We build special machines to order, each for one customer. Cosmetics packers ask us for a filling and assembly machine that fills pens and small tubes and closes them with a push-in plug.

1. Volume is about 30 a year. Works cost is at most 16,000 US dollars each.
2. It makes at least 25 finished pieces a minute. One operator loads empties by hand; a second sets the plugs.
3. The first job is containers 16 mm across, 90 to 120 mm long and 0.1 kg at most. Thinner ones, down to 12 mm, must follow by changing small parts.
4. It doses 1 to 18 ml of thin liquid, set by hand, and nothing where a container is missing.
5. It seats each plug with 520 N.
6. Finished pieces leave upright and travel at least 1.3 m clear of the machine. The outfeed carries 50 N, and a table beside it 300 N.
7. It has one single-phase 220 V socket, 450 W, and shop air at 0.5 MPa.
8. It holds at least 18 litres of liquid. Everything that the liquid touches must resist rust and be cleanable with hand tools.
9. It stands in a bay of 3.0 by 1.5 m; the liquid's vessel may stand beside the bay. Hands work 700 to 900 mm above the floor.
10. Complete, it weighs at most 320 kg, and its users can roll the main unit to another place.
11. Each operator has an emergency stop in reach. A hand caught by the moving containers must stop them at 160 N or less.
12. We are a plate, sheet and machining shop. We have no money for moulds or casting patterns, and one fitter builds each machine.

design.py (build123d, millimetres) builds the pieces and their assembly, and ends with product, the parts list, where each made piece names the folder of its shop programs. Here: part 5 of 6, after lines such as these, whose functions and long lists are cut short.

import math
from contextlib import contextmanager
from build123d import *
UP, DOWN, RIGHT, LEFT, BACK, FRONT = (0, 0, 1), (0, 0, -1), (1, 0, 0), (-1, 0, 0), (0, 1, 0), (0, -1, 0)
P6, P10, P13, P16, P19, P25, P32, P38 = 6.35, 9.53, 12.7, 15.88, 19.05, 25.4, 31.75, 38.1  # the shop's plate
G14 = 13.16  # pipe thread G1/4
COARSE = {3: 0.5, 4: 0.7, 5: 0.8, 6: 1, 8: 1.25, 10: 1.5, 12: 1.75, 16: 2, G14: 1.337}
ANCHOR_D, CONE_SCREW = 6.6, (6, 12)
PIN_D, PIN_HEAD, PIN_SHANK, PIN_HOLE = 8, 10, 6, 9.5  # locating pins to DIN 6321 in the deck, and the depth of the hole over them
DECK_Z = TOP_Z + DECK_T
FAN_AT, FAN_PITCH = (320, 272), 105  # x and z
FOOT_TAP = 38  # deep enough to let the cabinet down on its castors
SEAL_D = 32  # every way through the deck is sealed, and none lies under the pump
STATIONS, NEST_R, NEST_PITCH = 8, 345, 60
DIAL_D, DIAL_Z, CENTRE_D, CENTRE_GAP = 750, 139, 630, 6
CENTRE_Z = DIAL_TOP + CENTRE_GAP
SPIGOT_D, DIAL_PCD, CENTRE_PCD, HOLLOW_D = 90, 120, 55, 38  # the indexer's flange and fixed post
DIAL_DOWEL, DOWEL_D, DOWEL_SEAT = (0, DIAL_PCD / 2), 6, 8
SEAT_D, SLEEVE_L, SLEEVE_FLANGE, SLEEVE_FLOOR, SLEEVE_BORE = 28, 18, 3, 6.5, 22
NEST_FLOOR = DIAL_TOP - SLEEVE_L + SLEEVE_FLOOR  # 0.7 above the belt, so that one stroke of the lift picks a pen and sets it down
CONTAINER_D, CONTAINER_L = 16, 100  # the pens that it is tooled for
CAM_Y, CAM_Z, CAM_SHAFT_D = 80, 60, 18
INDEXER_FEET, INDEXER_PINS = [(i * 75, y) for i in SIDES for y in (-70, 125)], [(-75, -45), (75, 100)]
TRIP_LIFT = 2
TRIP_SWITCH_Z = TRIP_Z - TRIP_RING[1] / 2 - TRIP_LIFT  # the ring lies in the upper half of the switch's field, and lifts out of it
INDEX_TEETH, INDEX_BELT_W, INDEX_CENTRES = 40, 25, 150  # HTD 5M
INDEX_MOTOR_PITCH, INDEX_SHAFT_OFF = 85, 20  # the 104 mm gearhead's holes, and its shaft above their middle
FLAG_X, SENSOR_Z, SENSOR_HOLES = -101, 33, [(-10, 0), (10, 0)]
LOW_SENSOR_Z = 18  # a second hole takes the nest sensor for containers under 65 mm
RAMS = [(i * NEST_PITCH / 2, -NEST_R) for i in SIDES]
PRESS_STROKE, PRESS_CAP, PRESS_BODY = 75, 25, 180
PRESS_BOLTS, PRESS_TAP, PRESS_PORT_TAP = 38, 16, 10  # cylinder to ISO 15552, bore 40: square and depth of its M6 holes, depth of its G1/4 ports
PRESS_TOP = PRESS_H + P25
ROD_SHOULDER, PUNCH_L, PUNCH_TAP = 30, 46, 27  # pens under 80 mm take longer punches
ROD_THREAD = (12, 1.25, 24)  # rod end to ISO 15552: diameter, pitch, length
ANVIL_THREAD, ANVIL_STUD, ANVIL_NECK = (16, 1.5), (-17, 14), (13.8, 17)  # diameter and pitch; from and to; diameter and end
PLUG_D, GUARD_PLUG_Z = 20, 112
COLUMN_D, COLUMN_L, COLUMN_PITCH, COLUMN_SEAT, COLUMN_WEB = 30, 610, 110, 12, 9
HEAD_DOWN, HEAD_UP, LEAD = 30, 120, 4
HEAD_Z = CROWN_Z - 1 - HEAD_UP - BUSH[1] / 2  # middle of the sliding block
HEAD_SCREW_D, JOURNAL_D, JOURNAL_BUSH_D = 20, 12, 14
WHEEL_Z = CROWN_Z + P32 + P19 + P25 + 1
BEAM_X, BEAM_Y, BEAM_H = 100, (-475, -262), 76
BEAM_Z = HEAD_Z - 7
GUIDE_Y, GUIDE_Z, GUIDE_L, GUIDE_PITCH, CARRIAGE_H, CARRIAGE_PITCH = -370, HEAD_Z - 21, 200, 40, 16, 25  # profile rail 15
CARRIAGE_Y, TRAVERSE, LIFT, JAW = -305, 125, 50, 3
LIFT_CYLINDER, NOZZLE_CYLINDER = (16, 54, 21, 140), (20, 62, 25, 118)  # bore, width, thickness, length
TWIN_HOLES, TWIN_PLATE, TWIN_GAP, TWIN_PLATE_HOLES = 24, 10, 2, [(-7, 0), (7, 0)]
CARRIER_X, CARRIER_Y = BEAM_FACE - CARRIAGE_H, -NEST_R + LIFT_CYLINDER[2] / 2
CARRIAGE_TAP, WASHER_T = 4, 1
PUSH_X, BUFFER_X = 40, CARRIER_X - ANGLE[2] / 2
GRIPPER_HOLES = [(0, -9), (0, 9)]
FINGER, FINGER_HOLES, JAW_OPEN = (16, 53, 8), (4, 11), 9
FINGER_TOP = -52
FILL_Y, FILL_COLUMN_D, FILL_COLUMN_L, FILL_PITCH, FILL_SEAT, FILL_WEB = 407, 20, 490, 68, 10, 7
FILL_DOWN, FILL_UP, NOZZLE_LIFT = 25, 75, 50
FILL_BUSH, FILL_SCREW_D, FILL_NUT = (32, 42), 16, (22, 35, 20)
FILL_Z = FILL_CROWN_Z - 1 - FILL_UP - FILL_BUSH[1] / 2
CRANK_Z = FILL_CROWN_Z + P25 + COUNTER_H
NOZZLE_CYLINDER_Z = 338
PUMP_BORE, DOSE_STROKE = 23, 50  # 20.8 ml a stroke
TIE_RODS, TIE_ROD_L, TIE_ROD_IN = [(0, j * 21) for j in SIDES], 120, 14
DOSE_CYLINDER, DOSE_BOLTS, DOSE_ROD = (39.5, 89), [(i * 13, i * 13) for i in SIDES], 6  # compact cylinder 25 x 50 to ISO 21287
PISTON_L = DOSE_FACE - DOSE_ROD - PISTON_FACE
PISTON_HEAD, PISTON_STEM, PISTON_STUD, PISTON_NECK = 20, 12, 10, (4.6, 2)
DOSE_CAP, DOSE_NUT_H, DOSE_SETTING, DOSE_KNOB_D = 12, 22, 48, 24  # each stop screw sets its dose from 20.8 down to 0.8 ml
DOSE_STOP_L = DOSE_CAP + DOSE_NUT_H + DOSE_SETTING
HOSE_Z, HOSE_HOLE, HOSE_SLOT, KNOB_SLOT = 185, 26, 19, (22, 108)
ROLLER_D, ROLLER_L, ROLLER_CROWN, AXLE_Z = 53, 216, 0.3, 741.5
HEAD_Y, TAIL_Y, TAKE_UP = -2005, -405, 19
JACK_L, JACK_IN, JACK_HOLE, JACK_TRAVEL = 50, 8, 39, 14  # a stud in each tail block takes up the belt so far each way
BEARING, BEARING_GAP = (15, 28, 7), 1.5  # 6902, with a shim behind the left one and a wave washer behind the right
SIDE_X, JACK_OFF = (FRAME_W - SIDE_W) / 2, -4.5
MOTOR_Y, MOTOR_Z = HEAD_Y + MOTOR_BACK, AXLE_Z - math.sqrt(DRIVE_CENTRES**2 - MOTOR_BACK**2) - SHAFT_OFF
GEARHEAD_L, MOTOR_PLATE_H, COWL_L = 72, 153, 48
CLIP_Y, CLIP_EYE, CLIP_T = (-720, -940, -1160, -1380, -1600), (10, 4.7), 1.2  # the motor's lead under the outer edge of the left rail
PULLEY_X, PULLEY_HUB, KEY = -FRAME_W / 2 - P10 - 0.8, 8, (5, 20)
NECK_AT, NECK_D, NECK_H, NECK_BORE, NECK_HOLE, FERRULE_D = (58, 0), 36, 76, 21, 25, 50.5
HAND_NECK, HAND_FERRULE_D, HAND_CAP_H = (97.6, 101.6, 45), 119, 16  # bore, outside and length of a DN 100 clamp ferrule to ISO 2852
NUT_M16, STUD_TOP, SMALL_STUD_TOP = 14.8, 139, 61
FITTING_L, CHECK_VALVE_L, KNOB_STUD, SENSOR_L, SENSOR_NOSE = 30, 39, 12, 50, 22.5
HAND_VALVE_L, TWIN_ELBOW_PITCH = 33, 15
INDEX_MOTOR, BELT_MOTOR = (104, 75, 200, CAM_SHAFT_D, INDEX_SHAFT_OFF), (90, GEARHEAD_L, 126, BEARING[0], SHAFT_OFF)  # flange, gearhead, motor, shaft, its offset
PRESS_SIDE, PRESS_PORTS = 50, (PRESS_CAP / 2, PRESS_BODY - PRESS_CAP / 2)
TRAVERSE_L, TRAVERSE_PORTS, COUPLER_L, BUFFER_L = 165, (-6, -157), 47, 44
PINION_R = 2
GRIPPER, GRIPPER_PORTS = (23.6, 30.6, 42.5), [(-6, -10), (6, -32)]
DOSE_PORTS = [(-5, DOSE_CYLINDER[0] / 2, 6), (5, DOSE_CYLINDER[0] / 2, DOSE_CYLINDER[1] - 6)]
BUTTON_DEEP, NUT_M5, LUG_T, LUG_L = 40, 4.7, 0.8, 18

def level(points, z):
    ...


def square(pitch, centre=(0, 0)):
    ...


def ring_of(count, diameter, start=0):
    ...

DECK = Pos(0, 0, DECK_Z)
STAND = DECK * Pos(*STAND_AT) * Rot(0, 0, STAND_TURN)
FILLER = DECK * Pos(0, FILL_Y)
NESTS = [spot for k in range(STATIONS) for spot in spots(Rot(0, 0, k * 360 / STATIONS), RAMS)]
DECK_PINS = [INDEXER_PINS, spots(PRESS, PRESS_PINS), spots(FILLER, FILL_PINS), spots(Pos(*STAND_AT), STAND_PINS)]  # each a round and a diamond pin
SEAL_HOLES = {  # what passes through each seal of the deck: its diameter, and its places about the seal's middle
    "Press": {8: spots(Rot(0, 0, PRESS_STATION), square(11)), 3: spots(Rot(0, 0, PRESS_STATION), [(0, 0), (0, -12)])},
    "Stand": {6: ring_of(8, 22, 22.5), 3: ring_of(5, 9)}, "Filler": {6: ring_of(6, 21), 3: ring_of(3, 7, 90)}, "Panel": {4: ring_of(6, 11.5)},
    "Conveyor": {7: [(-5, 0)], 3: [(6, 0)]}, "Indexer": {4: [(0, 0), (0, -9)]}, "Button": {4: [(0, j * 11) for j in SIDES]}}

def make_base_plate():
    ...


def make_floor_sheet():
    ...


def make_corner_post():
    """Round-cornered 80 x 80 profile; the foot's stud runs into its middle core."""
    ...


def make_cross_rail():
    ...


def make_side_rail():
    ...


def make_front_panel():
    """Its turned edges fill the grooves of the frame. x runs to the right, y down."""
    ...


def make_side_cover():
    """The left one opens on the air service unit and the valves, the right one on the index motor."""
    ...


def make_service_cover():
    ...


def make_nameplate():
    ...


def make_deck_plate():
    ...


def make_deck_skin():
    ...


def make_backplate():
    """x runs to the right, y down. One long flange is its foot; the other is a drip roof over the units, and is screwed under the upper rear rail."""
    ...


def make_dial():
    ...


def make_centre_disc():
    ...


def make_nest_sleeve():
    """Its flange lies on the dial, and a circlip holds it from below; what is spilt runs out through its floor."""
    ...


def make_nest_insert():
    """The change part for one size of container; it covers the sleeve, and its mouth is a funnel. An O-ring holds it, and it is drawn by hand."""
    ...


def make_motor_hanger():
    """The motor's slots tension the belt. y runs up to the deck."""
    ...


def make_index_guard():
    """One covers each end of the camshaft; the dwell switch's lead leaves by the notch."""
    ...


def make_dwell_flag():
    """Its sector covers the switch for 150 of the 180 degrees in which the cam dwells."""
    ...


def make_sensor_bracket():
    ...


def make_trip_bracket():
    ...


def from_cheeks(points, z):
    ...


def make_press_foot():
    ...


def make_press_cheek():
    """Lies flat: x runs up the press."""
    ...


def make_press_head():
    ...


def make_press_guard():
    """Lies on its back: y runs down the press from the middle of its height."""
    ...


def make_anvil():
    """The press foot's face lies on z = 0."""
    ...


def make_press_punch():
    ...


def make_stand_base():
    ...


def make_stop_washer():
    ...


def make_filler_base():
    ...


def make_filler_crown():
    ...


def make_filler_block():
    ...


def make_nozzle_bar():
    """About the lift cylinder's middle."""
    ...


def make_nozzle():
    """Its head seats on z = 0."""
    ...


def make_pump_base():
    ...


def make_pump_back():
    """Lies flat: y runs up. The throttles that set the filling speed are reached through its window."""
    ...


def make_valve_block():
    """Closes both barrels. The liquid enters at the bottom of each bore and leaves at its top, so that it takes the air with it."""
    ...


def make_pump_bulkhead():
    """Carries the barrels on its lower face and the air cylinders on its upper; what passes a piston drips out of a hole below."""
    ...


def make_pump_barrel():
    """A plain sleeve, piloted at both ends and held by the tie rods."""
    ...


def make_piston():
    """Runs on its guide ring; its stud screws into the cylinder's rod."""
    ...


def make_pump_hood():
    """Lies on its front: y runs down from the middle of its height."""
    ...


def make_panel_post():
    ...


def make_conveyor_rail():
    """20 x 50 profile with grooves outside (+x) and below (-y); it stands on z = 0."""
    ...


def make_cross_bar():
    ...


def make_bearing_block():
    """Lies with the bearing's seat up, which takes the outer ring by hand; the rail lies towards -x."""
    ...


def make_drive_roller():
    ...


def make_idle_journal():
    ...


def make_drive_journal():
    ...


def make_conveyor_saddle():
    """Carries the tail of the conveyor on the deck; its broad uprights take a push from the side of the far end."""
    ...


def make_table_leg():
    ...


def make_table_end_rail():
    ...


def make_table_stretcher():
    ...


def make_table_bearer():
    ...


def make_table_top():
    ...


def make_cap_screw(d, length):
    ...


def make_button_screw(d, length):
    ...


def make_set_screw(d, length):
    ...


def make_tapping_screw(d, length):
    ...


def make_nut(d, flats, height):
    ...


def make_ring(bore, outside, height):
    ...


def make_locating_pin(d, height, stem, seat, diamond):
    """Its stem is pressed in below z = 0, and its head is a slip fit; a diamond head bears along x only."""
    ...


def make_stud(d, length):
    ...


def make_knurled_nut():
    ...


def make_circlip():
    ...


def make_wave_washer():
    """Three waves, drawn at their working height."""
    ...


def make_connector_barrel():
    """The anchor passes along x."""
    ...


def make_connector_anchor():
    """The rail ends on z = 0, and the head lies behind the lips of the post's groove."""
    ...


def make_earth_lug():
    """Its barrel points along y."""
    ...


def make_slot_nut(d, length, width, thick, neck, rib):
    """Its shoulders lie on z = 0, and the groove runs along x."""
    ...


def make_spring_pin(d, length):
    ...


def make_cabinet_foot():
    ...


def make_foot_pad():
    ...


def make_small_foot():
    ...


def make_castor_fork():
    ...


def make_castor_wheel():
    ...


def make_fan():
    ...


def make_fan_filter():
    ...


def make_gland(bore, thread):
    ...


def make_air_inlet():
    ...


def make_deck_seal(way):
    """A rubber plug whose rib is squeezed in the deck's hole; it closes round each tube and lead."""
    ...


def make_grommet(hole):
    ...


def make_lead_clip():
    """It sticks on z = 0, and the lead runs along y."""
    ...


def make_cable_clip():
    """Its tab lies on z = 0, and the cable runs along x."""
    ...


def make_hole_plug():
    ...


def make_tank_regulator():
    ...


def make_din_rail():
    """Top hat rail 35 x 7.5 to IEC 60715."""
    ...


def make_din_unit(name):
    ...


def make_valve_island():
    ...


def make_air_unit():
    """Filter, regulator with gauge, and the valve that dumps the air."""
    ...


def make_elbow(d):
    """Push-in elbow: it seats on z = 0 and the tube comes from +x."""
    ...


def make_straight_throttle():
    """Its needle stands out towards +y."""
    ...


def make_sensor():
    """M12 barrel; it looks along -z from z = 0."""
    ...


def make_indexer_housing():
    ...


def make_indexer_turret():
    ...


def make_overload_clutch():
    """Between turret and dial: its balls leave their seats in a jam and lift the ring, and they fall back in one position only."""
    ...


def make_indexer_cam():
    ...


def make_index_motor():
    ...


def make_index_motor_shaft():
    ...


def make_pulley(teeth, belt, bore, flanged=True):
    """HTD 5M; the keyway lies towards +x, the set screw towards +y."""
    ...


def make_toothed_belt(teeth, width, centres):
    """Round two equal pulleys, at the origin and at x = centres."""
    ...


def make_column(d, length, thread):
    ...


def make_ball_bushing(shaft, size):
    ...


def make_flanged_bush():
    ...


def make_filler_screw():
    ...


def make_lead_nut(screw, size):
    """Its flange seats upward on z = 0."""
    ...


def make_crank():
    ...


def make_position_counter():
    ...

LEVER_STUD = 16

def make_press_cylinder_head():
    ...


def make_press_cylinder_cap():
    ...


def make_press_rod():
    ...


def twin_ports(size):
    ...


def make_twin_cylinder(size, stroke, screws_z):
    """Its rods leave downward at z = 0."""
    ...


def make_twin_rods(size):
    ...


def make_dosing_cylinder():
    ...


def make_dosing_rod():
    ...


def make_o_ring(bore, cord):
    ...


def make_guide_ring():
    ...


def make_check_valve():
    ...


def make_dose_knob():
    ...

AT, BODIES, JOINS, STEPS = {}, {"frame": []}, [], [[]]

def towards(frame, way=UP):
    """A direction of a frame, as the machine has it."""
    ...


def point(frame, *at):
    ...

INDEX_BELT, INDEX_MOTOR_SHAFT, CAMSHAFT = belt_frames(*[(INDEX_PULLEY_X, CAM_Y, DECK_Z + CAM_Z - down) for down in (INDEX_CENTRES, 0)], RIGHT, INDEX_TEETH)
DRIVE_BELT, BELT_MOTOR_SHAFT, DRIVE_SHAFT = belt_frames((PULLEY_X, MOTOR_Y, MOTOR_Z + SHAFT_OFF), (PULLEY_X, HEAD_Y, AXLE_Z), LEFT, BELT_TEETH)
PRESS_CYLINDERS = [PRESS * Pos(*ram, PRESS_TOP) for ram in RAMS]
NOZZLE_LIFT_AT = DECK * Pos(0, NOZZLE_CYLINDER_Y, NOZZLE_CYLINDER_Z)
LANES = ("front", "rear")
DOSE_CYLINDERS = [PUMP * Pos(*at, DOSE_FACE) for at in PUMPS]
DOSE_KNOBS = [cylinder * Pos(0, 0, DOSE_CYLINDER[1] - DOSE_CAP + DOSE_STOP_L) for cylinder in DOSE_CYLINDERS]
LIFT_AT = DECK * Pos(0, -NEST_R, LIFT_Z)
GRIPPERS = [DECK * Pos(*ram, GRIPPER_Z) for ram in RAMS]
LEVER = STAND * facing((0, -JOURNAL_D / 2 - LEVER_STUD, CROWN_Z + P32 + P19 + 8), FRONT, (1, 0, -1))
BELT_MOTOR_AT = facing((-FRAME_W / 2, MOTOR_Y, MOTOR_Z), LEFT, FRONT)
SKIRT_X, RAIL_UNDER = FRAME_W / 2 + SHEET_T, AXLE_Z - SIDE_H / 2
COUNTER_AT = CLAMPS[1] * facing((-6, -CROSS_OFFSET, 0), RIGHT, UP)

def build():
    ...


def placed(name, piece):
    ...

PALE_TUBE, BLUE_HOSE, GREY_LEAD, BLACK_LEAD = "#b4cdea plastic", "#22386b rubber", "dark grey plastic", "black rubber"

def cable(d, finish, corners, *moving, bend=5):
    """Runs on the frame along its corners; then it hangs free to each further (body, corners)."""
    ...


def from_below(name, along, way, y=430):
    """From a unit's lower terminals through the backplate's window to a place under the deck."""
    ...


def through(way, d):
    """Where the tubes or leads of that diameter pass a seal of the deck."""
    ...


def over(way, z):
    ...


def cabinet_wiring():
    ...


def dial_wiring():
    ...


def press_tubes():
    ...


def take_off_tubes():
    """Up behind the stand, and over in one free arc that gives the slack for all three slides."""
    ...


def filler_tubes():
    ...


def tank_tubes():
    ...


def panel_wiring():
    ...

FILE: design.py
def conveyor_wiring():
    gland, eye = point(BELT_MOTOR_AT, 0, -3 - BELT_MOTOR[0] / 2, -GEARHEAD_L - 25), point(COUNTER_AT, 6, 0, -24)
    (motor,), (counter,), lane, under = through("Conveyor", 7), through("Conveyor", 3), -SIDE_X - CLIP_EYE[0], RAIL_UNDER - CLIP_EYE[1]
    # The motor's lead keeps 20 or more from the belt: low over the deck, along the rail's outer edge, and down before it crosses.
    return [cable(7, BLACK_LEAD, [*from_below("Speed controller", 0, motor, 494), over(motor, 30), over((-100, -570), 30), over((lane, -620), 30), (lane, -680, under), (lane, -1640, under),
                                  (lane, -1700, MOTOR_Z - 15), (75, -1900, MOTOR_Z - 20), (40, MOTOR_Y + 10, gland[2] - 24), (*gland[:2], gland[2] - 26), gland], bend=3.6),
            cable(3, GREY_LEAD, [*from_below("PLC", 60, counter), over(counter, 30), (185, -715, DECK_Z + 30), (185, -715, eye[2] + 30), (*eye[:2], eye[2] + 30), eye])]


def cables():
    return cabinet_wiring() + dial_wiring() + press_tubes() + take_off_tubes() + filler_tubes() + tank_tubes() + panel_wiring() + conveyor_wiring()


# ================================================================ Materials and ratings
ALUMINIUM, EXTRUDED, SOFT_SHEET = "aluminium 6061-T6", "aluminium 6063-T6", "aluminium 5052-H32"
STAINLESS, WETTED, SHEET_STEEL, ACETAL = "stainless steel 304", "stainless steel 316", "steel DC01", "acetal (POM)"
MADE = {
    (ALUMINIUM, "aluminium"): ["Base plate", "Deck plate", "Motor hanger", "Pump base", "Pump back", "Cross bar", "Shelf spacer"],
    (ALUMINIUM, "anodised aluminium"): [
        "Dial", "Centre disc", "Sensor bracket", "Trip bracket", "Press foot", "Press cheek", "Press head", "Stand base", "Stand crown", "Head block", "Adjuster riser", "Beam",
        "Front stop plate", "Cylinder plate", "Lift carrier", "Gripper plate", "Filler base", "Filler crown", "Filler block", "Nozzle bar", "Pump bulkhead", "Motor plate", "Cross clamp"],
    (ALUMINIUM, "black anodised"): ["Clamp block", "Bearing block", "Rod holder"],
    (EXTRUDED, "anodised aluminium"): ["Corner post", "Cross rail", "Side rail", "Panel post", "Conveyor rail", "Table leg", "Table end rail", "Table stretcher", "Table bearer"],
    (SOFT_SHEET, "aluminium"): ["Floor sheet", "Backplate"],
    (SOFT_SHEET, "#7d9ab5 paint"): ["Nameplate"],
    (SHEET_STEEL, "white paint"): ["Front panel", "Side cover", "Service cover"],
    (SHEET_STEEL, "#8e9294 paint"): ["Button box", "Panel box", "Panel floor", "Panel face"],
    (SHEET_STEEL, "#1f3f82 paint"): ["Pump hood"],
    (STAINLESS, "stainless steel"): [
        "Deck skin", "Index guard", "Right shelf", "Left shelf", "Press guard", "Stop washer", "Slider bed", "Block strap", "Belt guard", "Conveyor saddle", "Idle journal", "Drive journal",
        "Bracket rod", "Guide arm"],
    (STAINLESS, "polished stainless steel"): ["Conveyor leg", "Leg stretcher", "Leg tab", "Leg sole", "Tank shell", "Tank head", "Tank bottom", "Tank skirt", "Tank lug", "Tank neck", "Tank boss", "Dip tube"],
    (WETTED, "stainless steel"): ["Nozzle", "Valve block", "Pump barrel", "Piston"],
    ("steel C45", "blackened steel"): ["Anvil"],
    ("mild steel S235", "zinc steel"): ["Dwell flag"],
    (ACETAL, "white plastic"): ["Nest insert", "Press punch", "Finger"],
    (ACETAL, "black plastic"): ["Nest sleeve"],
    (ACETAL, "#e4e0b8 plastic"): ["Drive roller", "Tail roller"],
    ("plywood", "white paint"): ["Table top"]}
STANDARDS = {"Cap": "ISO4762 ", "Button": "ISO7380 ", "Set": "ISO4026 ", "Hexagon": "ISO4017 ", "Tapping": "TAPPING "}


def tapped(d, depth, starts=((0, 0, 0),), way=UP, pitch=None, male=False):
    return [{"male": male, "d": d, "pitch": pitch or COARSE[d], "from": list(p), "to": list(Vector(p) + Vector(way) * depth)} for p in starts]


def threaded(d, length, start=(0, 0, 0), way=DOWN, pitch=None):
    return tapped(d, length, [start], way, pitch, True)


def sold(name, material, finish, grams, threads=(), **more):
    return {"bought": name, "material": material, "finish": finish, "grams": grams, **({"threads": list(threads)} if threads else {}), **more}


def bought_pieces():
    steel, zinc, bright, black, grey, nickel = "mild steel", "zinc steel", "stainless steel", "black plastic", "light grey plastic", "nickel"
    foot, castor = "stainless levelling foot M16 x 100, base 80, rubber pad, 800 kg", "swivel castor 65 x 25, M12 stem, 100 kg"
    indexer = f"globoidal cam indexer gearbox 80DT, 8 stops, 180 degree cam, fixed hollow centre, with ball-detent overload clutch 45 N m, ring lift {TRIP_LIFT} mm"
    index_motor = "induction gear motor 3 x 220 V 200 W 1400 rpm, geared 1:25, 104 mm flange, thermal cut-out, spring-applied brake 1.5 N m"
    belt_motor = "speed-control gear motor 220 V 60 W 1350 rpm with tachometer, geared 1:30, 90 mm flange, thermal cut-out"
    press = "air cylinder ISO 15552, bore 40, stroke 75, with two reed position switches"
    lift, nozzle = [f"twin-rod air cylinder, 2 x bore {size[0]}, stroke 50, with two reed position switches" for size in (LIFT_CYLINDER, NOZZLE_CYLINDER)]
    traverse = "round air cylinder ISO 6432, bore 16, stroke 125, with two reed position switches"
    dosing = "compact air cylinder ISO 21287, bore 25, stroke 50, with sealed return-stroke screw and two reed position switches"
    gripper = "parallel gripper air cylinder, bore 16, stroke 6, with rack and pinion and reed position switch"
    guide, level_gauge = "profile rail MGN15 x 200 with long carriage", "capacitive level transmitter 24 V, 4-20 mA, clamp ferrule 50.5"
    head_screw, filler_screw = [f"self-locking lead screw Tr{d}x{LEAD} with flanged nut, stop collar and machined ends" for d in (HEAD_SCREW_D, FILL_SCREW_D)]
    clamp, large_clamp = [f"hinged ferrule clamp {d} with wing screw" for d in (FERRULE_D, HAND_FERRULE_D)]
    connector = "anchor connector for profile, slot 8, with barrel 11 and cone screw"
    valve_ends = threaded(G14, 9) + tapped(G14, 9, [(0, 0, HAND_VALVE_L)], DOWN)
    button_thread = threaded(22, 12.5, (0, 0, -0.5), pitch=1.5)
    twin_plate = tapped(4, TWIN_PLATE, level(TWIN_PLATE_HOLES, -TWIN_GAP), DOWN)
    press_port = tapped(G14, PRESS_PORT_TAP, [(0, -PRESS_SIDE / 2, PRESS_CAP / 2)], BACK)
    din = {"Circuit breaker": ("two-pole residual current circuit breaker (RCBO) 230 V C6, 30 mA, type F", 240), "Contactor": ("contactor 230 V 9 A, coil 24 V", 320),
           "Inverter": ("frequency inverter 220 V 400 W 2.5 A with braking resistor", 900), "Speed controller": ("motor speed controller 220 V 90 W with run capacitor, soft start and soft stop", 300),
           "Power supply": ("DIN rail power supply 230 V to 24 V 5 A 120 W", 600), "Terminal row": ("terminal block 230 V 20 A, 24 ways with earth terminals", 250),
           "Safety relay": ("safety relay 24 V, two channels", 200), "PLC": ("PLC 24 V, 32 inputs, 16 outputs, one analogue input", 650)}
    return {
        "Nut M5": {"bought": "ISO4032 M5"}, "Nut M16": {"bought": "ISO4032 M16"},
        # The thin nuts with a fine pitch are to ISO 8675
        "Thin nut M6": {"bought": "ISO4035 M6"}, "Thin nut M8": {"bought": "ISO4035 M8x1"}, "Thin nut M12": {"bought": "ISO4035 M12x1"}, "Thin nut M16": {"bought": "ISO4035 M16x1.5"},
        "Dial dowel": sold("hardened diamond locating pin 6 x 20", "tool steel O1", "steel", 3),
        "Locating pin": sold("hardened round locating pin DIN 6321 B 8 x 10, stem 6 n6", "stainless steel 420", bright, 5.1),
        "Diamond pin": sold("hardened diamond locating pin DIN 6321 C 8 x 10, stem 6 n6", "stainless steel 420", bright, 3.8),
        "Connector barrel": sold(connector, steel, zinc, 17, tapped(CONE_SCREW[0], CONE_SCREW[1], [(0, 0, ANCHOR_D / 2)])), "Connector anchor": sold(connector, steel, zinc, 12),
        "Connector screw": sold(connector, steel, zinc, 2, threaded(*CONE_SCREW)),
        "Nest circlip": sold("shaft circlip DIN 471 28 x 1.5, groove 26.6 x 1.6", "stainless spring steel 301", bright, 2.7, flexible=True),
        "Insert ring": {"bought": "ORING 19x1.5", "material": "rubber FKM"}, "Barrel ring": {"bought": "ORING 27x2", "material": "rubber FKM"},
        "Guide ring": sold("split piston guide ring 20 x 23 x 4", "PTFE", "white plastic", 0.9, flexible=True),
        "Tie rod": {"bought": f"ROD M6x{TIE_ROD_L}", "finish": bright}, "Take-up stud": {"bought": f"ROD M5x{JACK_L}", "finish": bright},
        "Knurled nut": {"bought": "DIN466 M6", "finish": bright},
        "Wave washer": sold("wave spring washer for a 28 mm bearing, 27.6 x 23 x 0.3, 40 N", "spring steel", "steel", 0.43, flexible=True),
        "Bearing shim": sold("shim ring for a 28 mm bearing, 27.8 x 22 x 1.5", steel, "steel", 2.7),
        "Lead clip": sold("self-adhesive cable clip 14 x 14 for a 4 mm lead", "pa6", "white plastic", 0.6),
        "Spare gland": sold("cable gland M16 x 1.5 with blanking plug", "pa6", black, 8, threaded(16, 10, pitch=1.5)),
        "Thick washer": sold("heavy washer DIN 7349 3.2 x 9 x 1", steel, zinc, 0.4), "Cable clip": sold("P-clip for a 7 mm cable, hole 5.5", "pa6", black, 1),
        "Earth lug": sold("ring lug M5 for the earth wire, 1.5 mm2", "copper", "tin", 1), "Lock washer": sold("serrated lock washer DIN 6798 A 5.3", "spring steel", zinc, 0.3),
        **{f"Spring pin {d}x{length}": sold(f"rolled spring pin {d} x {length}", "spring steel", "blackened steel", 0.004 * d * d * length) for d, length in ((4, 24), (6, 50))},
        "Bearing inner ring": {"bought": "BEARING 6902"}, "Bearing outer ring": {"bought": "BEARING 6902"},
        "Piston ring": {"bought": "ORING 18x2.5", "material": "rubber FKM"}, "Mains gland": {"bought": "GLAND M16", "finish": black},
        "Slot nut M8": sold("T-slot nut with spring ball for profile, slot 8, M8", steel, zinc, 12.6, tapped(8, 7.6, [(0, 0, 1.2)], DOWN)),
        "Slot nut M5": sold("T-slot nut with spring ball for profile, slot 6, M5", steel, zinc, 5.5, tapped(5, 5.9, [(0, 0, 0.9)], DOWN)),
        "Drive key": sold("parallel key DIN6885 A 5 x 5 x 20", "steel C45", "steel", 3.7),
        "Star knob": sold("star knob 32, M5x12 stud, DIN 6336", "pa6", black, 14, threaded(5, KNOB_STUD)),
        "Cabinet foot": sold(foot, STAINLESS, "polished stainless steel", 480, threaded(16, 100, (0, 0, STUD_TOP))),
        "Foot pad": sold(foot, "rubber", "#9c3b30 rubber", 22),
        "Small foot": sold("adjustable nylon foot, 40 mm base, M8 stud 40 long", "pa6", black, 38, threaded(8, 40, (0, 0, SMALL_STUD_TOP))),
        "Castor fork": sold(castor, steel, zinc, 190, threaded(12, 12, way=UP)), "Castor wheel": sold(castor, "pa6", "#4a2a28 plastic", 90),
        "Fan": sold("mains axial fan 120 x 120 x 38, 230 V 20 W, 160 m3/h", "die-cast aluminium", "black paint", 550, tapped(4, 12, level(square(FAN_PITCH), 0))),
        "Fan filter": sold("fan filter with finger guard 120", "ABS", black, 45),
        "Air inlet": sold("push-in bulkhead union M16 x 1.5, 8 mm tube, 10 bar", "brass", black, 35, threaded(16, 18, pitch=1.5)),
        "Mains plug": sold("three-pin mains plug 250 V 10 A", "PVC", black, 45),
        **{f"{way} deck seal": sold(f"multi-hole sealing grommet IP65 for a {SEAL_D} mm hole, " + " and ".join(f"{len(places)} x {d} mm" for d, places in sizes.items()),
                                    "rubber EPDM", "black rubber", 18) for way, sizes in SEAL_HOLES.items()},
        "Grommet": sold("rubber grommet for a 20 mm hole, bore 16", "rubber", "black rubber", 1.5),
        "Hose grommet": sold("rubber grommet for a 26 mm hole, bore 22", "rubber", "black rubber", 2),
        "White plug": sold("hole plug 20 mm, flat head 24", "pa6", "white plastic", 1), "Black plug": sold("hole plug 20 mm, black, flat head 24", "pa6", black, 1),
        "Tank regulator": sold("miniature air regulator 0 to 2 bar, M16 x 1.5 body", "pa6", "#ddd2bf plastic", 60, threaded(16, 18, pitch=1.5)),
        "Parts tray": sold("parts tray 190 x 125 x 60", "PP", "#d41f1f plastic", 110, prop=True),
        "Bottle": sold("bottle 500 ml", "HDPE", "#dfe5f0 plastic", 55, prop=True),
        "Bottle cap": sold("bottle cap 34", "PP", "#1848d0 plastic", 8, prop=True),
        "DIN rail": sold("top hat rail 35 x 7.5 x 600, IEC 60715", steel, zinc, 215),
        **{name: sold(kind, "PC", grey, grams) for name, (kind, grams) in din.items()},
        # No check valve holds the air above the press pistons, so that an emergency stop vents it
        "Valve island": sold("valve island, nine 5/2 solenoid valves 24 V 1 W, with silencers, regulators with free return for the upper ports of the two press cylinders, "
                             "and pilot check valves for their lower ports and for both ports of the nozzle and lift cylinders", "aluminium", grey, 1550),
        "Air service unit": sold("air filter regulator with gauge and 24 V dump valve, 10 bar", "aluminium", grey, 650),
        "Elbow M5": sold("push-in elbow M5 with throttle, 6 mm tube, 10 bar", "pbt", grey, 7, threaded(5, 4)),
        "Throttle elbow G1/4": sold("push-in elbow G1/4 with throttle, 8 mm tube, 10 bar", "pbt", black, 14, threaded(G14, 8)),
        "Elbow G1/4": sold("stainless push-in elbow G1/4, 8 mm tube, 10 bar", WETTED, bright, 38, threaded(G14, 8)),
        "Twin elbow": sold("stainless push-in branch elbow G1/4, two 8 mm tubes, 10 bar", WETTED, bright, 62, threaded(G14, 8)),
        "Straight throttle": sold("push-in pneumatic fitting G1/4 with meter-out throttle, 8 mm tube, straight, 10 bar", "brass", nickel, 24, threaded(G14, 8)),
        "Emergency stop": sold("one-piece emergency stop switch for a 22 mm hole, latching mushroom, 2 NC", "pa6", "red plastic", 56, button_thread),
        "Start button": sold("push button 22 mm, green, momentary, 1 NO", "pa6", "green plastic", 35, button_thread),
        "Stop button": sold("push button 22 mm, black, momentary, 1 NC", "pa6", black, 35, button_thread),
        "Key switch": sold("panel key switch 22 mm, 2 positions, 1 NO", "pa6", black, 60, button_thread),
        "Signal tower": sold("LED signal tower 24 V 3 W with buzzer, M22 foot", "PC", "white plastic", 260, button_thread),
        "Button nut": sold("fixing ring M22 x 1.5", "pa6", grey, 4, tapped(22, 6, pitch=1.5)),
        "Touch screen": sold("touch screen 7 inch, 24 V 7 W", "ABS", "dark grey plastic", 600),
        **{name: sold("inductive proximity sensor M12 x 1, flush, range 4 mm, 24 V PNP", "brass", nickel, 30, threaded(12, SENSOR_L - 6, way=UP, pitch=1)) for name in ("Dwell switch", "Trip switch")},
        "Nest sensor": sold("diffuse photoelectric sensor M12 x 1, 24 V PNP", "brass", nickel, 30, threaded(12, SENSOR_L - 6, way=UP, pitch=1)),
        "Pen counter": sold("diffuse photoelectric sensor 24 V PNP on a mounting rod", "ABS", "dark grey plastic", 45),
        "Indexer housing": sold(indexer, "cast iron", "grey paint", 19000,
                                tapped(10, 20, level(INDEXER_FEET, 0)) + tapped(6, 14, level(ring_of(4, CENTRE_PCD, 45), CENTRE_Z), DOWN)),
        "Indexer turret": sold(indexer, "alloy steel 42CrMo4", "steel", 3200),
        "Overload clutch": sold(indexer, "alloy steel 42CrMo4", "steel", 2900, tapped(8, 16, level(ring_of(6, DIAL_PCD), DIAL_Z), DOWN)),
        "Indexer cam": sold(indexer, "case-hardening steel 16MnCr5", "steel", 1800),
        "Index motor": sold(index_motor, "die-cast aluminium", "#2b3450 paint", 8200, tapped(8, 18, level(square(INDEX_MOTOR_PITCH), 0), DOWN)),
        "Index motor shaft": sold(index_motor, "steel C45", "steel", 300),
        "Belt motor": sold(belt_motor, "die-cast aluminium", "#2b3450 paint", 3900), "Belt motor shaft": sold(belt_motor, "steel C45", "steel", 220),
        "Rating plate": sold(belt_motor, "aluminium", "aluminium", 2),
        **{name: sold(f"timing pulley HTD 5M, 40 teeth, 25 mm belt, bore 18, keyway, {kind}", ALUMINIUM, "aluminium", 230, tapped(5, 6, [(0, CAM_SHAFT_D / 2, PULLEY_HUB / 2)], BACK))
           for name, kind in (("Index pulley", "two flanges"), ("Index motor pulley", "no flanges"))},
        "Belt pulley": sold("timing pulley HTD 5M, 24 teeth, 15 mm belt, bore 15, keyway", ALUMINIUM, "aluminium", 55, tapped(5, 6, [(0, BEARING[0] / 2, PULLEY_HUB / 2)], BACK)),
        "Index belt": sold("timing belt HTD 5M, 25 wide, endless, 500 long, 100 teeth", "rubber", "black rubber", 42, flexible=True),
        "Drive belt": sold("timing belt HTD 5M, 15 wide, endless, 330 long, 66 teeth", "rubber", "black rubber", 17, flexible=True),
        "Conveyor belt": sold("endless conveyor belt 200 x 2 x 3370", "rubber NBR", "#46484c rubber", 1600, flexible=True),
        "Lane rib": sold("flat guide strip 13 x 2 for conveyor belts", "rubber NBR", "#e6e6e0 rubber", 100, flexible=True),
        **{name: sold(f"hardened chromed linear shaft {d} g6 x {length}, ends tapped M{thread}", "hardened shaft steel", "chrome", grams,
                      tapped(thread, 2.5 * thread) + tapped(thread, 2.5 * thread, [(0, 0, length)], DOWN))
           for name, d, length, thread, grams in (("Stand column", COLUMN_D, COLUMN_L, 10, 3350), ("Filler column", FILL_COLUMN_D, FILL_COLUMN_L, 8, 1190))},
        "Head bushing": sold("linear ball bushing LM30LUU, 30 x 45 x 123", "bearing steel 100Cr6", "steel", 480),
        "Filler bushing": sold("linear ball bushing LM20UU, 20 x 32 x 42", "bearing steel 100Cr6", "steel", 90),
        "Flanged bush": sold("flanged plain bush 12 x 14 x 10, flange 20, plastic", "pa6", "dark grey plastic", 1),
        "Head screw": sold(head_screw, "steel C45", "blackened steel", 700, tapped(6, 15)), "Head nut": sold(head_screw, "steel with bronze lining", "blackened steel", 320),
        "Filler screw": sold(filler_screw, "steel C45", "blackened steel", 280, tapped(6, 15)), "Filler nut": sold(filler_screw, "phosphor bronze", "bronze", 100),
        "Handwheel": sold("glass-filled nylon handwheel 80 with handle, bore 12", "PA6-GF30", black, 130), "Crank": sold("crank handle 32, bore 12", "aluminium", "aluminium", 40),
        "Position counter": sold("position counter, bore 12, 4 mm a turn, with thrust sleeve", "pa6", "#1f2f66 plastic", 50),
        "Clamping lever": sold("adjustable clamping lever M6 x 16, lever 63 mm", "zinc", "black paint", 78, threaded(6, LEVER_STUD)),
        "Guide rail": sold(guide, "bearing steel 100Cr6", "steel", 210),
        "Guide carriage": sold(guide, "bearing steel 100Cr6", "steel", 92, tapped(3, CARRIAGE_TAP, level(square(CARRIAGE_PITCH), CARRIAGE_H), DOWN)),
        "Shock absorber": sold("shock absorber M8 x 1 with stop collar", steel, nickel, 14, threaded(8, BUFFER_L - 4.7, (0, 0, BUFFER_L), pitch=1)),
        "Press cylinder head": sold(press, "aluminium", "#2c3340 paint", 150, press_port + tapped(6, PRESS_TAP, level(square(PRESS_BOLTS), 0))),
        "Press cylinder cap": sold(press, "aluminium", "#2c3340 paint", 150, press_port),
        "Press cylinder barrel": sold(press, STAINLESS, "polished stainless steel", 300),
        "Press rod": sold(press, "steel C45", "chrome", 450, threaded(ROD_THREAD[0], ROD_THREAD[2], (0, 0, -ROD_SHOULDER), pitch=ROD_THREAD[1])),
        "Lift cylinder": sold(lift, "aluminium", "anodised aluminium", 330, tapped(5, 5, twin_ports(LIFT_CYLINDER), LEFT)),
        "Lift rods": sold(lift, STAINLESS, "aluminium", 130, twin_plate),
        "Nozzle cylinder": sold(nozzle, "aluminium", "anodised aluminium", 380, tapped(5, 5, twin_ports(NOZZLE_CYLINDER), LEFT)),
        "Nozzle rods": sold(nozzle, STAINLESS, "aluminium", 180, twin_plate),
        "Traverse cylinder": sold(traverse, STAINLESS, bright, 90, threaded(16, 17, way=UP, pitch=1.5) + tapped(5, 5, [(10, 0, z) for z in TRAVERSE_PORTS], LEFT)),
        "Traverse rod": sold(traverse, STAINLESS, bright, 45, threaded(6, 16, (0, 0, 38))),
        "Rod coupler": sold("self-aligning rod coupler M6", steel, zinc, 45, threaded(6, 9) + tapped(6, 12, [(0, 0, COUPLER_L)], DOWN)),
        "Dosing cylinder": sold(dosing, "aluminium", "anodised aluminium", 226, tapped(5, 5, DOSE_PORTS, FRONT) + tapped(8, DOSE_CAP, [(0, 0, DOSE_CYLINDER[1])], DOWN)),
        "Dosing rod": sold(dosing, STAINLESS, bright, 49, tapped(6, 12, [(0, 0, -DOSE_ROD)])),
        "Gripper": sold(gripper, "aluminium", "anodised aluminium", 100,
                        tapped(4, 8, level(GRIPPER_HOLES, 0), DOWN) + tapped(5, 5, [(-GRIPPER[0] / 2, y, z) for y, z in GRIPPER_PORTS], RIGHT)),
        "Gripper jaw": sold(gripper, "stainless steel 420", bright, 8, tapped(3, 5, [(0, JAW_OPEN, FINGER_TOP - x) for x in FINGER_HOLES], FRONT)),
        "Gripper pinion": sold(gripper, "stainless steel 420", bright, 0.5),
        "Ferrule gasket": sold("beaded clamp ferrule gasket 50.5 x 1.8 to ISO 2852, FKM", "rubber FKM", "black rubber", 5),
        # The three valves together open at 2.7 bar, so the tank's 2 bar can't push through them; the pistons give 5.9.
        "Inlet valve": sold("stainless check valve G1/4, push-in tube to thread, opens at 0.2 bar", WETTED, bright, 40, threaded(G14, 8)),
        "Outlet valve": sold("stainless check valve G1/4, thread to hose with clamping nut, opens at 1 bar", WETTED, bright, 40, threaded(G14, 8)),
        "Nozzle valve": sold("stainless anti-drip check valve G1/4, hose with clamping nut to thread, opens at 1.5 bar", WETTED, bright, 40, threaded(G14, 8)),
        "Dose knob": sold(dosing, STAINLESS, bright, 70, threaded(8, DOSE_STOP_L)), "Dose lock nut": sold(dosing, STAINLESS, bright, 35, tapped(8, DOSE_NUT_H)),
        "Relief valve": sold("relief valve G1/4, 2.5 bar", WETTED, bright, 70, threaded(G14, 8)),
        "Level probe": sold(level_gauge, WETTED, "polished stainless steel", 800), "Level head": sold(level_gauge, "aluminium", "#1478d2 paint", 450),
        "Level cap": sold(level_gauge, "PC", "#c9c9dc plastic", 60),
        "Vent valve": sold("stainless mini ball valve G1/4 with T handle, 15 bar, which vents its outlet when shut", WETTED, bright, 70, valve_ends),
        "Outlet cock": sold("stainless mini ball valve G1/4 with T handle, 15 bar", WETTED, bright, 70, valve_ends),
        "Tank gauge": sold("stainless back-entry pressure gauge 50, 0 to 4 bar, G1/4", WETTED, bright, 95, threaded(G14, 10)),
        "Hand hole ferrule": sold("clamp ferrule DN 100 to ISO 2852, flange 119, 45 long, for welding", STAINLESS, "polished stainless steel", 320),
        "Hand hole cap": sold("clamp cap DN 100 to ISO 2852, flange 119, with G1/4 port", STAINLESS, "polished stainless steel", 480, tapped(G14, HAND_CAP_H)),
        "Hand hole gasket": sold("clamp ferrule gasket 119 x 1.8, FKM", "rubber FKM", "black rubber", 12),
        "Hand hole clamp": sold(large_clamp, STAINLESS, bright, 280), "Hand hole clamp jaw": sold(large_clamp, STAINLESS, bright, 230),
        "Ferrule clamp": sold(clamp, STAINLESS, bright, 130), "Ferrule clamp jaw": sold(clamp, STAINLESS, bright, 90)}


def pieces():
    made = {name: {"folder": name.lower().replace(" ", "_"), "material": material, "finish": finish} for (material, finish), names in MADE.items() for name in names}
    made["Piston"]["threads"] = threaded(6, PISTON_STUD - PISTON_NECK[1], (0, 0, PISTON_L + PISTON_STUD))
    made["Pump bulkhead"]["threads"] = tapped(6, TIE_ROD_IN + 2, level(TIE_RODS, 0))
    made["Corner post"]["threads"] = tapped(16, FOOT_TAP)
    made["Anvil"]["threads"] = threaded(ANVIL_THREAD[0], ANVIL_STUD[1] - ANVIL_STUD[0], (0, 0, ANVIL_STUD[1]), pitch=ANVIL_THREAD[1])
    made["Press foot"]["threads"] = tapped(ANVIL_THREAD[0], P19, from_cheeks(RAMS, 0), pitch=ANVIL_THREAD[1])
    made["Press punch"]["threads"] = tapped(ROD_THREAD[0], PUNCH_TAP, [(0, 0, PUNCH_L)], DOWN, ROD_THREAD[1])
    for name, *heights in (("Sensor bracket", SENSOR_Z, LOW_SENSOR_Z), ("Trip bracket", TRIP_SWITCH_Z)):
        made[name]["threads"] = tapped(12, P13, [(0, -P13 / 2, z) for z in heights], BACK, 1)
    for name in ("Front stop plate", "Cylinder plate"):
        made[name]["threads"] = tapped(8, P13, [(BUFFER_X - BEAM_X + P13 / 2, GUIDE_Z - BEAM_Z, 0)], pitch=1)
    fasteners = {name: {"bought": STANDARDS[name.split()[0]] + name.split()[-1], "finish": "stainless steel"} for name in AT if " screw " in name}
    return made | fasteners | bought_pieces()


def tolerances():
    """The dial's faces and the sleeves' length together use 0.08 of the gap over the anvils; the pins in the deck put each station over its nests."""
    def bores(points, z, size, position):
        return [{"at": [x, y, z], "size": size, "position": position} for x, y in points]

    return {
        "Dial": {"datums": [[DIAL_PCD, 0, 0], [SPIGOT_D / 2, 0, P13 / 2], [DOWEL_D / 2, DIAL_DOWEL[1], P13 / 2]],
                 "features": [{"at": [DIAL_PCD, 0, P13], "place": 0.05}, {"at": [0, 0, P13 / 2], "size": "H8"}, *bores(NESTS, P13 / 2, "H8", 0.1)]},
        "Nest sleeve": {"datums": [[SEAT_D / 2 + 1, 0, 0], [SEAT_D / 2 - 0.02, 0, -P13 / 2]], "features": [{"at": [SLEEVE_BORE / 2, 0, -SLEEVE_L], "place": 0.03}]},
        "Deck plate": {"datums": [[0, DIAL_PCD, P13]], "features": bores(sum(DECK_PINS, []), P13 / 2, "H7", 0.2)}}


# ================================================================ Motion
def joint(name, kind, on, moves, frame, axis, reach=None, **more):
    return {"name": name, "type": kind, "on": on, "moves": moves, "at": list(frame.position), "axis": list(axis), **({"range": list(reach)} if reach else {}), **more}


def joints():
    turns = 360 / LEAD
    return [
        joint("dial", "hinge", "frame", "dial", DECK * Pos(0, 0, DIAL_Z), UP),
        joint("camshaft", "hinge", "frame", "camshaft", CAMSHAFT, RIGHT),
        joint("index motor", "hinge", "frame", "index motor shaft", INDEX_MOTOR_SHAFT, RIGHT),
        *[joint(f"{side} press", "slide", "frame", f"{side} ram", cylinder, DOWN, (0, PRESS_STROKE)) for side, cylinder in zip(("left", "right"), PRESS_CYLINDERS)],
        joint("crank", "hinge", "frame", "filler screw", FILLER * Pos(0, 0, CRANK_Z), DOWN, (-FILL_DOWN * turns, FILL_UP * turns), holds_by=["Filler nut-1", "Filler screw-1"]),
        joint("nozzle height", "slide", "frame", "filler", FILLER * Pos(0, 0, FILL_Z), UP, (-FILL_DOWN, FILL_UP)),
        joint("nozzle lift", "slide", "filler", "nozzles", NOZZLE_LIFT_AT, DOWN, (0, NOZZLE_LIFT)),
        *[joint(f"{lane} dose", "slide", "frame", f"{lane} piston", cylinder, LEFT, (0, DOSE_STROKE)) for lane, cylinder in zip(LANES, DOSE_CYLINDERS)],
        *[joint(f"{lane} dose setting", "screw", "frame", f"{lane} dose knob", knob, LEFT, (0, DOSE_SETTING * 360 / COARSE[8]), pitch=COARSE[8],
                after={f"{lane} dose": DOSE_STROKE}, holds_by=[f"Dose lock nut-{k}", f"Dose knob-{k}"]) for k, (lane, knob) in enumerate(zip(LANES, DOSE_KNOBS), 1)],
        # A quarter turn frees the screw; nothing stops the lever there, and turned on it comes out
        joint("head lock", "screw", "frame", "lever", LEVER, towards(LEVER), (0, 90), pitch=COARSE[6], holds_by=["Clamping lever-1", "Head screw-1"]),
        joint("handwheel", "hinge", "frame", "head screw", STAND * Pos(0, 0, WHEEL_Z), DOWN, (-HEAD_DOWN * turns, HEAD_UP * turns),
              after={"head lock": 90}, holds_by=["Clamping lever-1", "Head screw-1"]),
        joint("head height", "slide", "frame", "head", STAND * Pos(0, 0, HEAD_Z), UP, (-HEAD_DOWN, HEAD_UP)),
        joint("traverse", "slide", "head", "carriage", DECK * Pos(CARRIER_X, CARRIAGE_Y, GUIDE_Z), FRONT, (0, TRAVERSE)),
        joint("lift", "slide", "carriage", "lift", LIFT_AT, DOWN, (0, LIFT)),
        *[joint(name, "slide", "lift", body, gripper * Pos(0, 0, -46), way, (0, JAW)) for side, gripper in zip(("left", "right"), GRIPPERS)
          for name, body, way in ((f"{side} grip", f"{side} rear jaw", FRONT), (f"{side} counter jaw", f"{side} front jaw", BACK))],
        *[joint(f"{side} pinion", "hinge", "lift", f"{side} pinion", gripper * Pos(0, 0, -46), DOWN) for side, gripper in zip(("left", "right"), GRIPPERS)],
        joint("belt", "hinge", "frame", "drive roller", Pos(0, HEAD_Y, AXLE_Z), RIGHT),
        joint("tail roller", "hinge", "frame", "tail roller", Pos(0, TAIL_Y, AXLE_Z), RIGHT),
        joint("belt motor", "hinge", "frame", "belt motor shaft", BELT_MOTOR_SHAFT, RIGHT)]

def stops():
    ends = [("nozzle height", -FILL_DOWN, "Filler nut-1", "Stop washer-1"), ("nozzle height", FILL_UP, "Filler nut-1", "Filler screw-1"),
            ("head height", -HEAD_DOWN, "Head nut-1", "Stop washer-2"), ("head height", HEAD_UP, "Head nut-1", "Head screw-1"),
            ("traverse", 0, "Lift carrier-1", "Shock absorber-2"), ("traverse", TRAVERSE, "Lift carrier-1", "Shock absorber-1"),
            *[("lift", at, "Lift rods-1", "Lift cylinder-1") for at in (0, LIFT)],
            *[("nozzle lift", at, "Nozzle rods-1", "Nozzle cylinder-1") for at in (0, NOZZLE_LIFT)]]
    for k, lane in enumerate(LANES, 1):
        ends += [(f"{lane} dose", 0, f"Dosing rod-{k}", f"Dose knob-{k}"), (f"{lane} dose", DOSE_STROKE, f"Dosing rod-{k}", f"Dosing cylinder-{k}")]
    for k, side in enumerate(("left", "right"), 1):
        ends += [(f"{side} press", at, f"Press rod-{k}", f"Press cylinder {end}-{k}") for at, end in ((0, "cap"), (PRESS_STROKE, "head"))]
        ends += [(f"{side} {name}", at, f"Gripper jaw-{jaw}", f"Gripper-{k}") for name, jaw in (("grip", 2 * k - 1), ("counter jaw", 2 * k)) for at in (0, JAW)]
    return [{"joint": name, "at": at, "between": pair} for name, at, *pair in ends]


COUPLES = [
    # The cam moves the dial one station in half a turn, and locks it for the other half; the ratio is the mean
    {"follows": "camshaft", "drive": "dial", "ratio": STATIONS, "between": ["Indexer cam-1", "Indexer turret-1"], "unit": True},
    {"follows": "index motor", "drive": "camshaft", "between": ["Index motor pulley-1", "Index pulley-1"], "belt": "Index belt-1"},
    {"follows": "nozzle height", "drive": "crank", "ratio": LEAD / 360, "between": ["Filler nut-1", "Filler screw-1"], "unit": True},
    {"follows": "head height", "drive": "handwheel", "ratio": LEAD / 360, "between": ["Head nut-1", "Head screw-1"], "unit": True},
    *[couple for k, side in enumerate(("left", "right"), 1) for couple in (
        {"follows": f"{side} pinion", "drive": f"{side} grip", "ratio": math.degrees(1 / PINION_R), "between": [f"Gripper pinion-{k}", f"Gripper jaw-{2 * k - 1}"], "unit": True},
        {"follows": f"{side} counter jaw", "drive": f"{side} pinion", "ratio": math.radians(PINION_R), "between": [f"Gripper jaw-{2 * k}", f"Gripper pinion-{k}"], "unit": True})],
    {"follows": "tail roller", "drive": "belt", "between": ["Tail roller-1", "Drive roller-1"], "belt": "Conveyor belt-1"},
    {"follows": "belt motor", "drive": "belt", "between": ["Belt pulley-1", "Belt pulley-2"], "belt": "Drive belt-1"}]
# A pump's speed is set by the throttle in its cylinder's rod port.
DRIVES = [{"joint": name, "by": by, "rated": rated, "peak": peak, "speed": speed, **({"brake": True} if name == "dial" else {})} for name, *by, rated, peak, speed in (  # cylinders at 0.5 MPa, but the presses as their regulators trim them
    ("dial", "Index motor-1", "Index motor shaft-1", 40, 45, 82), ("belt", "Belt motor-1", "Belt motor shaft-1", 5, 9, 270),
    ("left press", "Press cylinder barrel-1", "Press rod-1", 520, 520, 150), ("right press", "Press cylinder barrel-2", "Press rod-2", 520, 520, 150),
    ("nozzle lift", "Nozzle cylinder-1", "Nozzle rods-1", 155, 235, 200),
    ("front dose", "Dosing cylinder-1", "Dosing rod-1", 205, 245, 50), ("rear dose", "Dosing cylinder-2", "Dosing rod-2", 205, 245, 50),
    ("traverse", "Traverse cylinder-1", "Traverse rod-1", 85, 100, 300), ("lift", "Lift cylinder-1", "Lift rods-1", 100, 150, 200),
    ("left grip", "Gripper-1", "Gripper jaw-1", 34, 45, 30), ("right grip", "Gripper-2", "Gripper jaw-3", 34, 45, 30))]


def show():
    """The belt stands while a pair is set down on it, and runs at 3.6 m/min, which leaves the pens standing."""
    press = PRESS_TOP - ROD_SHOULDER - PUNCH_L - NEST_FLOOR - CONTAINER_L
    moves, belt = [], 0
    for cycle in (1, 2):
        for seconds, runs, move in (
                (0.4, True, {"lift": LIFT, "nozzle lift": NOZZLE_LIFT, "left press": press, "right press": press}),
                (1, True, {"front dose": DOSE_STROKE, "rear dose": DOSE_STROKE, "left grip": JAW, "right grip": JAW}),
                (0.4, True, {"lift": 0, "nozzle lift": 0, "left press": 0, "right press": 0}),
                (0.6, False, {"dial": cycle * 360 / STATIONS, "traverse": TRAVERSE}),
                (0.3, False, {"lift": LIFT}), (0.1, False, {"left grip": 0, "right grip": 0}), (0.3, False, {"lift": 0}),
                (1, True, {"traverse": 0, "front dose": 0, "rear dose": 0})):
            belt += 120 * seconds * runs
            moves.append({"move": {**move, "belt": belt}, "seconds": seconds})
    return moves


if __name__ == "__main__":
    build()
    assembly = Compound(children=[
        *placed("Base plate", make_base_plate()),  # Base plate
        *placed("Floor sheet", make_floor_sheet()),  # Floor sheet
        *placed("Grommet", make_grommet(PLUG_D)),  # Grommet
        *placed("Cross rail", make_cross_rail()),  # Cross rail
        *placed("Slot nut M8", make_slot_nut(8, 22, 13.5, 6.4, 7.8, 1.2)),  # Slot nut M8
        *placed("Connector barrel", make_connector_barrel()),  # Connector barrel
        *placed("Connector anchor", make_connector_anchor()),  # Connector anchor
        *placed("Connector screw", make_set_screw(*CONE_SCREW)),  # Connector screw
        *placed("Side rail", make_side_rail()),  # Side rail
        *placed("Button screw M8x25", make_button_screw(8, 25)),  # Button screw M8x25
        *placed("Corner post", make_corner_post()),  # Corner post
        *placed("Button screw M8x30", make_button_screw(8, 30)),  # Button screw M8x30
        *placed("Cabinet foot", make_cabinet_foot()),  # Cabinet foot
        *placed("Foot pad", make_foot_pad()),  # Foot pad
        *placed("Nut M16", make_nut(16, 24, NUT_M16)),  # Nut M16
        *placed("Castor fork", make_castor_fork()),  # Castor fork
        *placed("Castor wheel", make_castor_wheel()),  # Castor wheel
        *placed("Backplate", make_backplate()),  # Backplate
        *placed("DIN rail", make_din_rail()),  # DIN rail
        *placed("Tapping screw 4.2x9.5", make_tapping_screw(4.2, 9.5)),  # Tapping screw 4.2x9.5
        *placed("Circuit breaker", make_din_unit("Circuit breaker")),  # Circuit breaker
        *placed("Contactor", make_din_unit("Contactor")),  # Contactor
        *placed("Inverter", make_din_unit("Inverter")),  # Inverter
        *placed("Speed controller", make_din_unit("Speed controller")),  # Speed controller
        *placed("Power supply", make_din_unit("Power supply")),  # Power supply
        *placed("Terminal row", make_din_unit("Terminal row")),  # Terminal row
        *placed("Safety relay", make_din_unit("Safety relay")),  # Safety relay
        *placed("PLC", make_din_unit("PLC")),  # PLC
        *placed("Valve island", make_valve_island()),  # Valve island
        *placed("Air service unit", make_air_unit()),  # Air service unit
        *placed("Cap screw M5x16", make_cap_screw(5, 16)),  # Cap screw M5x16
        *placed("Nut M5", make_nut(5, 8, NUT_M5)),  # Nut M5
        *placed("Earth lug", make_earth_lug()),  # Earth lug
        *placed("Lock washer", make_ring(5.3, 10, LUG_T)),  # Lock washer
        *placed("Cap screw M6x16", make_cap_screw(6, 16)),  # Cap screw M6x16
        *placed("Front panel", make_front_panel()),  # Front panel
        *placed("Fan", make_fan()),  # Fan
        *placed("Fan filter", make_fan_filter()),  # Fan filter
        *placed("Button screw M4x16", make_button_screw(4, 16)),  # Button screw M4x16
        *placed("Nameplate", make_nameplate()),  # Nameplate
        *placed("Mains gland", make_gland(9, 8)),  # Mains gland
        *placed("Thin nut M16", make_nut(16, 24, 8)),  # Thin nut M16
        *placed("Air inlet", make_air_inlet()),  # Air inlet
        *placed("Spare gland", make_gland(0, 10)),  # Spare gland
        *placed("Deck plate", make_deck_plate()),  # Deck plate
        *placed("Locating pin", make_locating_pin(PIN_D, PIN_HEAD, PIN_SHANK, PIN_SHANK, False)),  # Locating pin
        *placed("Diamond pin", make_locating_pin(PIN_D, PIN_HEAD, PIN_SHANK, PIN_SHANK, True)),  # Diamond pin
        *placed("Deck skin", make_deck_skin()),  # Deck skin
        *placed("Press deck seal", make_deck_seal("Press")),  # Press deck seal
        *placed("Stand deck seal", make_deck_seal("Stand")),  # Stand deck seal
        *placed("Filler deck seal", make_deck_seal("Filler")),  # Filler deck seal
        *placed("Panel deck seal", make_deck_seal("Panel")),  # Panel deck seal
        *placed("Conveyor deck seal", make_deck_seal("Conveyor")),  # Conveyor deck seal
        *placed("Indexer deck seal", make_deck_seal("Indexer")),  # Indexer deck seal
        *placed("Button deck seal", make_deck_seal("Button")),  # Button deck seal
        *placed("Cap screw M5x12", make_cap_screw(5, 12)),  # Cap screw M5x12
        *placed("Indexer housing", make_indexer_housing()),  # Indexer housing
        *placed("Indexer turret", make_indexer_turret()),  # Indexer turret
        *placed("Overload clutch", make_overload_clutch()),  # Overload clutch
        *placed("Indexer cam", make_indexer_cam()),  # Indexer cam
        *placed("Cap screw M10x30", make_cap_screw(10, 30)),  # Cap screw M10x30
        *placed("Dwell flag", make_dwell_flag()),  # Dwell flag
        *placed("Set screw with thread lock M5x6", make_set_screw(5, 6)),  # Set screw with thread lock M5x6
        *placed("Sensor bracket", make_sensor_bracket()),  # Sensor bracket
        *placed("Dwell switch", make_sensor()),  # Dwell switch
        *placed("Thin nut M12", make_nut(12, 18, 6)),  # Thin nut M12
        *placed("Cap screw M5x25", make_cap_screw(5, 25)),  # Cap screw M5x25
        *placed("Trip bracket", make_trip_bracket()),  # Trip bracket
        *placed("Trip switch", make_sensor()),  # Trip switch
        *placed("Motor hanger", make_motor_hanger()),  # Motor hanger
        *placed("Index motor", make_index_motor()),  # Index motor
        *placed("Index motor shaft", make_index_motor_shaft()),  # Index motor shaft
        *placed("Cap screw M8x30", make_cap_screw(8, 30)),  # Cap screw M8x30
        *placed("Index motor pulley", make_pulley(INDEX_TEETH, INDEX_BELT_W, CAM_SHAFT_D, False)),  # Index motor pulley
        *placed("Index pulley", make_pulley(INDEX_TEETH, INDEX_BELT_W, CAM_SHAFT_D)),  # Index pulley
        *placed("Index belt", make_toothed_belt(INDEX_TEETH, INDEX_BELT_W, INDEX_CENTRES)),  # Index belt
        *placed("Index guard", make_index_guard()),  # Index guard
        *placed("Button screw M4x12", make_button_screw(4, 12)),  # Button screw M4x12
        *placed("Panel post", make_panel_post()),  # Panel post
        *placed("Tank regulator", make_tank_regulator()),  # Tank regulator
        *placed("Service cover", make_service_cover()),  # Service cover
        *placed("Button screw M8x12", make_button_screw(8, 12)),  # Button screw M8x12
        *placed("Side cover", make_side_cover()),  # Side cover
        *placed("Press foot", make_press_foot()),  # Press foot
        *placed("Press cheek", make_press_cheek()),  # Press cheek
        *placed("Anvil", make_anvil()),  # Anvil
        *placed("Cap screw M8x35", make_cap_screw(8, 35)),  # Cap screw M8x35
        *placed("Dial dowel", make_locating_pin(DOWEL_D, 12, DOWEL_D, DOWEL_SEAT, True)),  # Dial dowel
        *placed("Dial", make_dial()),  # Dial
        *placed("Nest sleeve", make_nest_sleeve()),  # Nest sleeve
        *placed("Nest circlip", make_circlip()),  # Nest circlip
        *placed("Nest insert", make_nest_insert()),  # Nest insert
        *placed("Insert ring", make_o_ring(19, 1.5)),  # Insert ring
        *placed("Button screw with thread lock M8x25", make_button_screw(8, 25)),  # Button screw with thread lock M8x25
        *placed("Centre disc", make_centre_disc()),  # Centre disc
        *placed("Lead clip", make_lead_clip()),  # Lead clip
        *placed("Nest sensor", make_sensor()),  # Nest sensor
        *placed("Button screw M5x16", make_button_screw(5, 16)),  # Button screw M5x16
        *placed("Button screw M6x16", make_button_screw(6, 16)),  # Button screw M6x16
        *placed("Press head", make_press_head()),  # Press head
        *placed("Press cylinder head", make_press_cylinder_head()),  # Press cylinder head
        *placed("Press cylinder barrel", make_ring(40, 45, PRESS_BODY - 2 * PRESS_CAP)),  # Press cylinder barrel
        *placed("Press cylinder cap", make_press_cylinder_cap()),  # Press cylinder cap
        *placed("Press rod", make_press_rod()),  # Press rod
        *placed("Cap screw M6x35", make_cap_screw(6, 35)),  # Cap screw M6x35
        *placed("Press punch", make_press_punch()),  # Press punch
        *placed("Straight throttle", make_straight_throttle()),  # Straight throttle
        *placed("Throttle elbow G1/4", make_elbow(G14)),  # Throttle elbow G1/4
        *placed("Press guard", make_press_guard()),  # Press guard
        *placed("Button screw M4x10", make_button_screw(4, 10)),  # Button screw M4x10
        *placed("White plug", make_hole_plug()),  # White plug
        *placed("Pump base", make_pump_base()),  # Pump base
        *placed("Cap screw M8x25", make_cap_screw(8, 25)),  # Cap screw M8x25
        *placed("Pump bulkhead", make_pump_bulkhead()),  # Pump bulkhead
        *placed("Dosing cylinder", make_dosing_cylinder()),  # Dosing cylinder
        *placed("Dosing rod", make_dosing_rod()),  # Dosing rod
        *placed("Dose lock nut", make_nut(8, 17, DOSE_NUT_H)),  # Dose lock nut
        *placed("Dose knob", make_dose_knob()),  # Dose knob
        *placed("Cap screw M4x100", make_cap_screw(4, 100)),  # Cap screw M4x100
        *placed("Piston", make_piston()),  # Piston
        *placed("Guide ring", make_guide_ring()),  # Guide ring
        *placed("Piston ring", make_o_ring(18, 2.5)),  # Piston ring
        *placed("Pump barrel", make_pump_barrel()),  # Pump barrel
        *placed("Barrel ring", make_o_ring(27, 2)),  # Barrel ring
        *placed("Elbow M5", make_elbow(5)),  # Elbow M5
        *placed("Tie rod", make_stud(6, TIE_ROD_L)),  # Tie rod
        *placed("Valve block", make_valve_block()),  # Valve block
        *placed("Inlet valve", make_check_valve()),  # Inlet valve
        *placed("Outlet valve", make_check_valve()),  # Outlet valve
        *placed("Knurled nut", make_knurled_nut()),  # Knurled nut
        *placed("Pump back", make_pump_back()),  # Pump back
        *placed("Cap screw M6x20", make_cap_screw(6, 20)),  # Cap screw M6x20
        *placed("Pump hood", make_pump_hood()),  # Pump hood
        *placed("Hose grommet", make_grommet(HOSE_HOLE)),  # Hose grommet
        *placed("Filler base", make_filler_base()),  # Filler base
        *placed("Filler column", make_column(FILL_COLUMN_D, FILL_COLUMN_L, 8)),  # Filler column
        *placed("Cap screw M8x40", make_cap_screw(8, 40)),  # Cap screw M8x40
        *placed("Filler block", make_filler_block()),  # Filler block
        *placed("Filler bushing", make_ball_bushing(FILL_COLUMN_D, FILL_BUSH)),  # Filler bushing
        *placed("Filler screw", make_filler_screw()),  # Filler screw
        *placed("Filler nut", make_lead_nut(FILL_SCREW_D, FILL_NUT)),  # Filler nut
        *placed("Cap screw with thread lock M3x16", make_cap_screw(3, 16)),  # Cap screw with thread lock M3x16
        *placed("Stop washer", make_stop_washer()),  # Stop washer
        *placed("Cap screw with thread lock M6x16", make_cap_screw(6, 16)),  # Cap screw with thread lock M6x16
        *placed("Nozzle cylinder", make_twin_cylinder(NOZZLE_CYLINDER, NOZZLE_LIFT, FILL_Z - NOZZLE_CYLINDER_Z)),  # Nozzle cylinder
        *placed("Nozzle rods", make_twin_rods(NOZZLE_CYLINDER)),  # Nozzle rods
        *placed("Cap screw with thread lock M4x35", make_cap_screw(4, 35)),  # Cap screw with thread lock M4x35
        *placed("Nozzle bar", make_nozzle_bar()),  # Nozzle bar
        *placed("Nozzle", make_nozzle()),  # Nozzle
        *placed("Set screw with thread lock M4x8", make_set_screw(4, 8)),  # Set screw with thread lock M4x8
        *placed("Nozzle valve", make_check_valve()),  # Nozzle valve
        *placed("Cap screw with thread lock M4x25", make_cap_screw(4, 25)),  # Cap screw with thread lock M4x25
        *placed("Filler crown", make_filler_crown()),  # Filler crown
        *placed("Flanged bush", make_flanged_bush()),  # Flanged bush
        *placed("Position counter", make_position_counter()),  # Position counter
        *placed("Crank", make_crank()),  # Crank
        *placed("Spring pin 4x24", make_spring_pin(4, 24)),  # Spring pin 4x24
        *placed("Stand base", make_stand_base()),  # Stand base
        *placed("Stand column", make_column(COLUMN_D, COLUMN_L, 10)),  # Stand column
        *placed("Cap screw M8x45", make_cap_screw(8, 45)),  # Cap screw M8x45
        *placed("Conveyor saddle", make_conveyor_saddle()),  # Conveyor saddle
        *placed("Table leg", make_table_leg()),  # Table leg
        *placed("Table end rail", make_table_end_rail()),  # Table end rail
        *placed("Button screw M8x20", make_button_screw(8, 20)),  # Button screw M8x20
        *placed("Table stretcher", make_table_stretcher()),  # Table stretcher
        *placed("Table bearer", make_table_bearer()),  # Table bearer
        *placed("Small foot", make_small_foot()),  # Small foot
        *placed("Table top", make_table_top()),  # Table top
        *placed("Tapping screw 4.2x38", make_tapping_screw(4.2, 38)),  # Tapping screw 4.2x38
        *placed("Conveyor rail", make_conveyor_rail()),  # Conveyor rail
        *placed("Slot nut M5", make_slot_nut(5, 17, 10.6, 5, 5.9, 0.9)),  # Slot nut M5
        *placed("Cable clip", make_cable_clip()),  # Cable clip
        *placed("Button screw M5x8", make_button_screw(5, 8)),  # Button screw M5x8
        *placed("Cross bar", make_cross_bar()),  # Cross bar
        *placed("Drive roller", make_drive_roller()),  # Drive roller
        *placed("Idle journal", make_idle_journal()),  # Idle journal
        *placed("Bearing inner ring", make_ring(BEARING[0], 19.2, BEARING[2])),  # Bearing inner ring
        *placed("Bearing outer ring", make_ring(19.4, *BEARING[1:])),  # Bearing outer ring
        *placed("Bearing block", make_bearing_block()),  # Bearing block
        *placed("Wave washer", make_wave_washer()),  # Wave washer
        *placed("Drive journal", make_drive_journal()),  # Drive journal
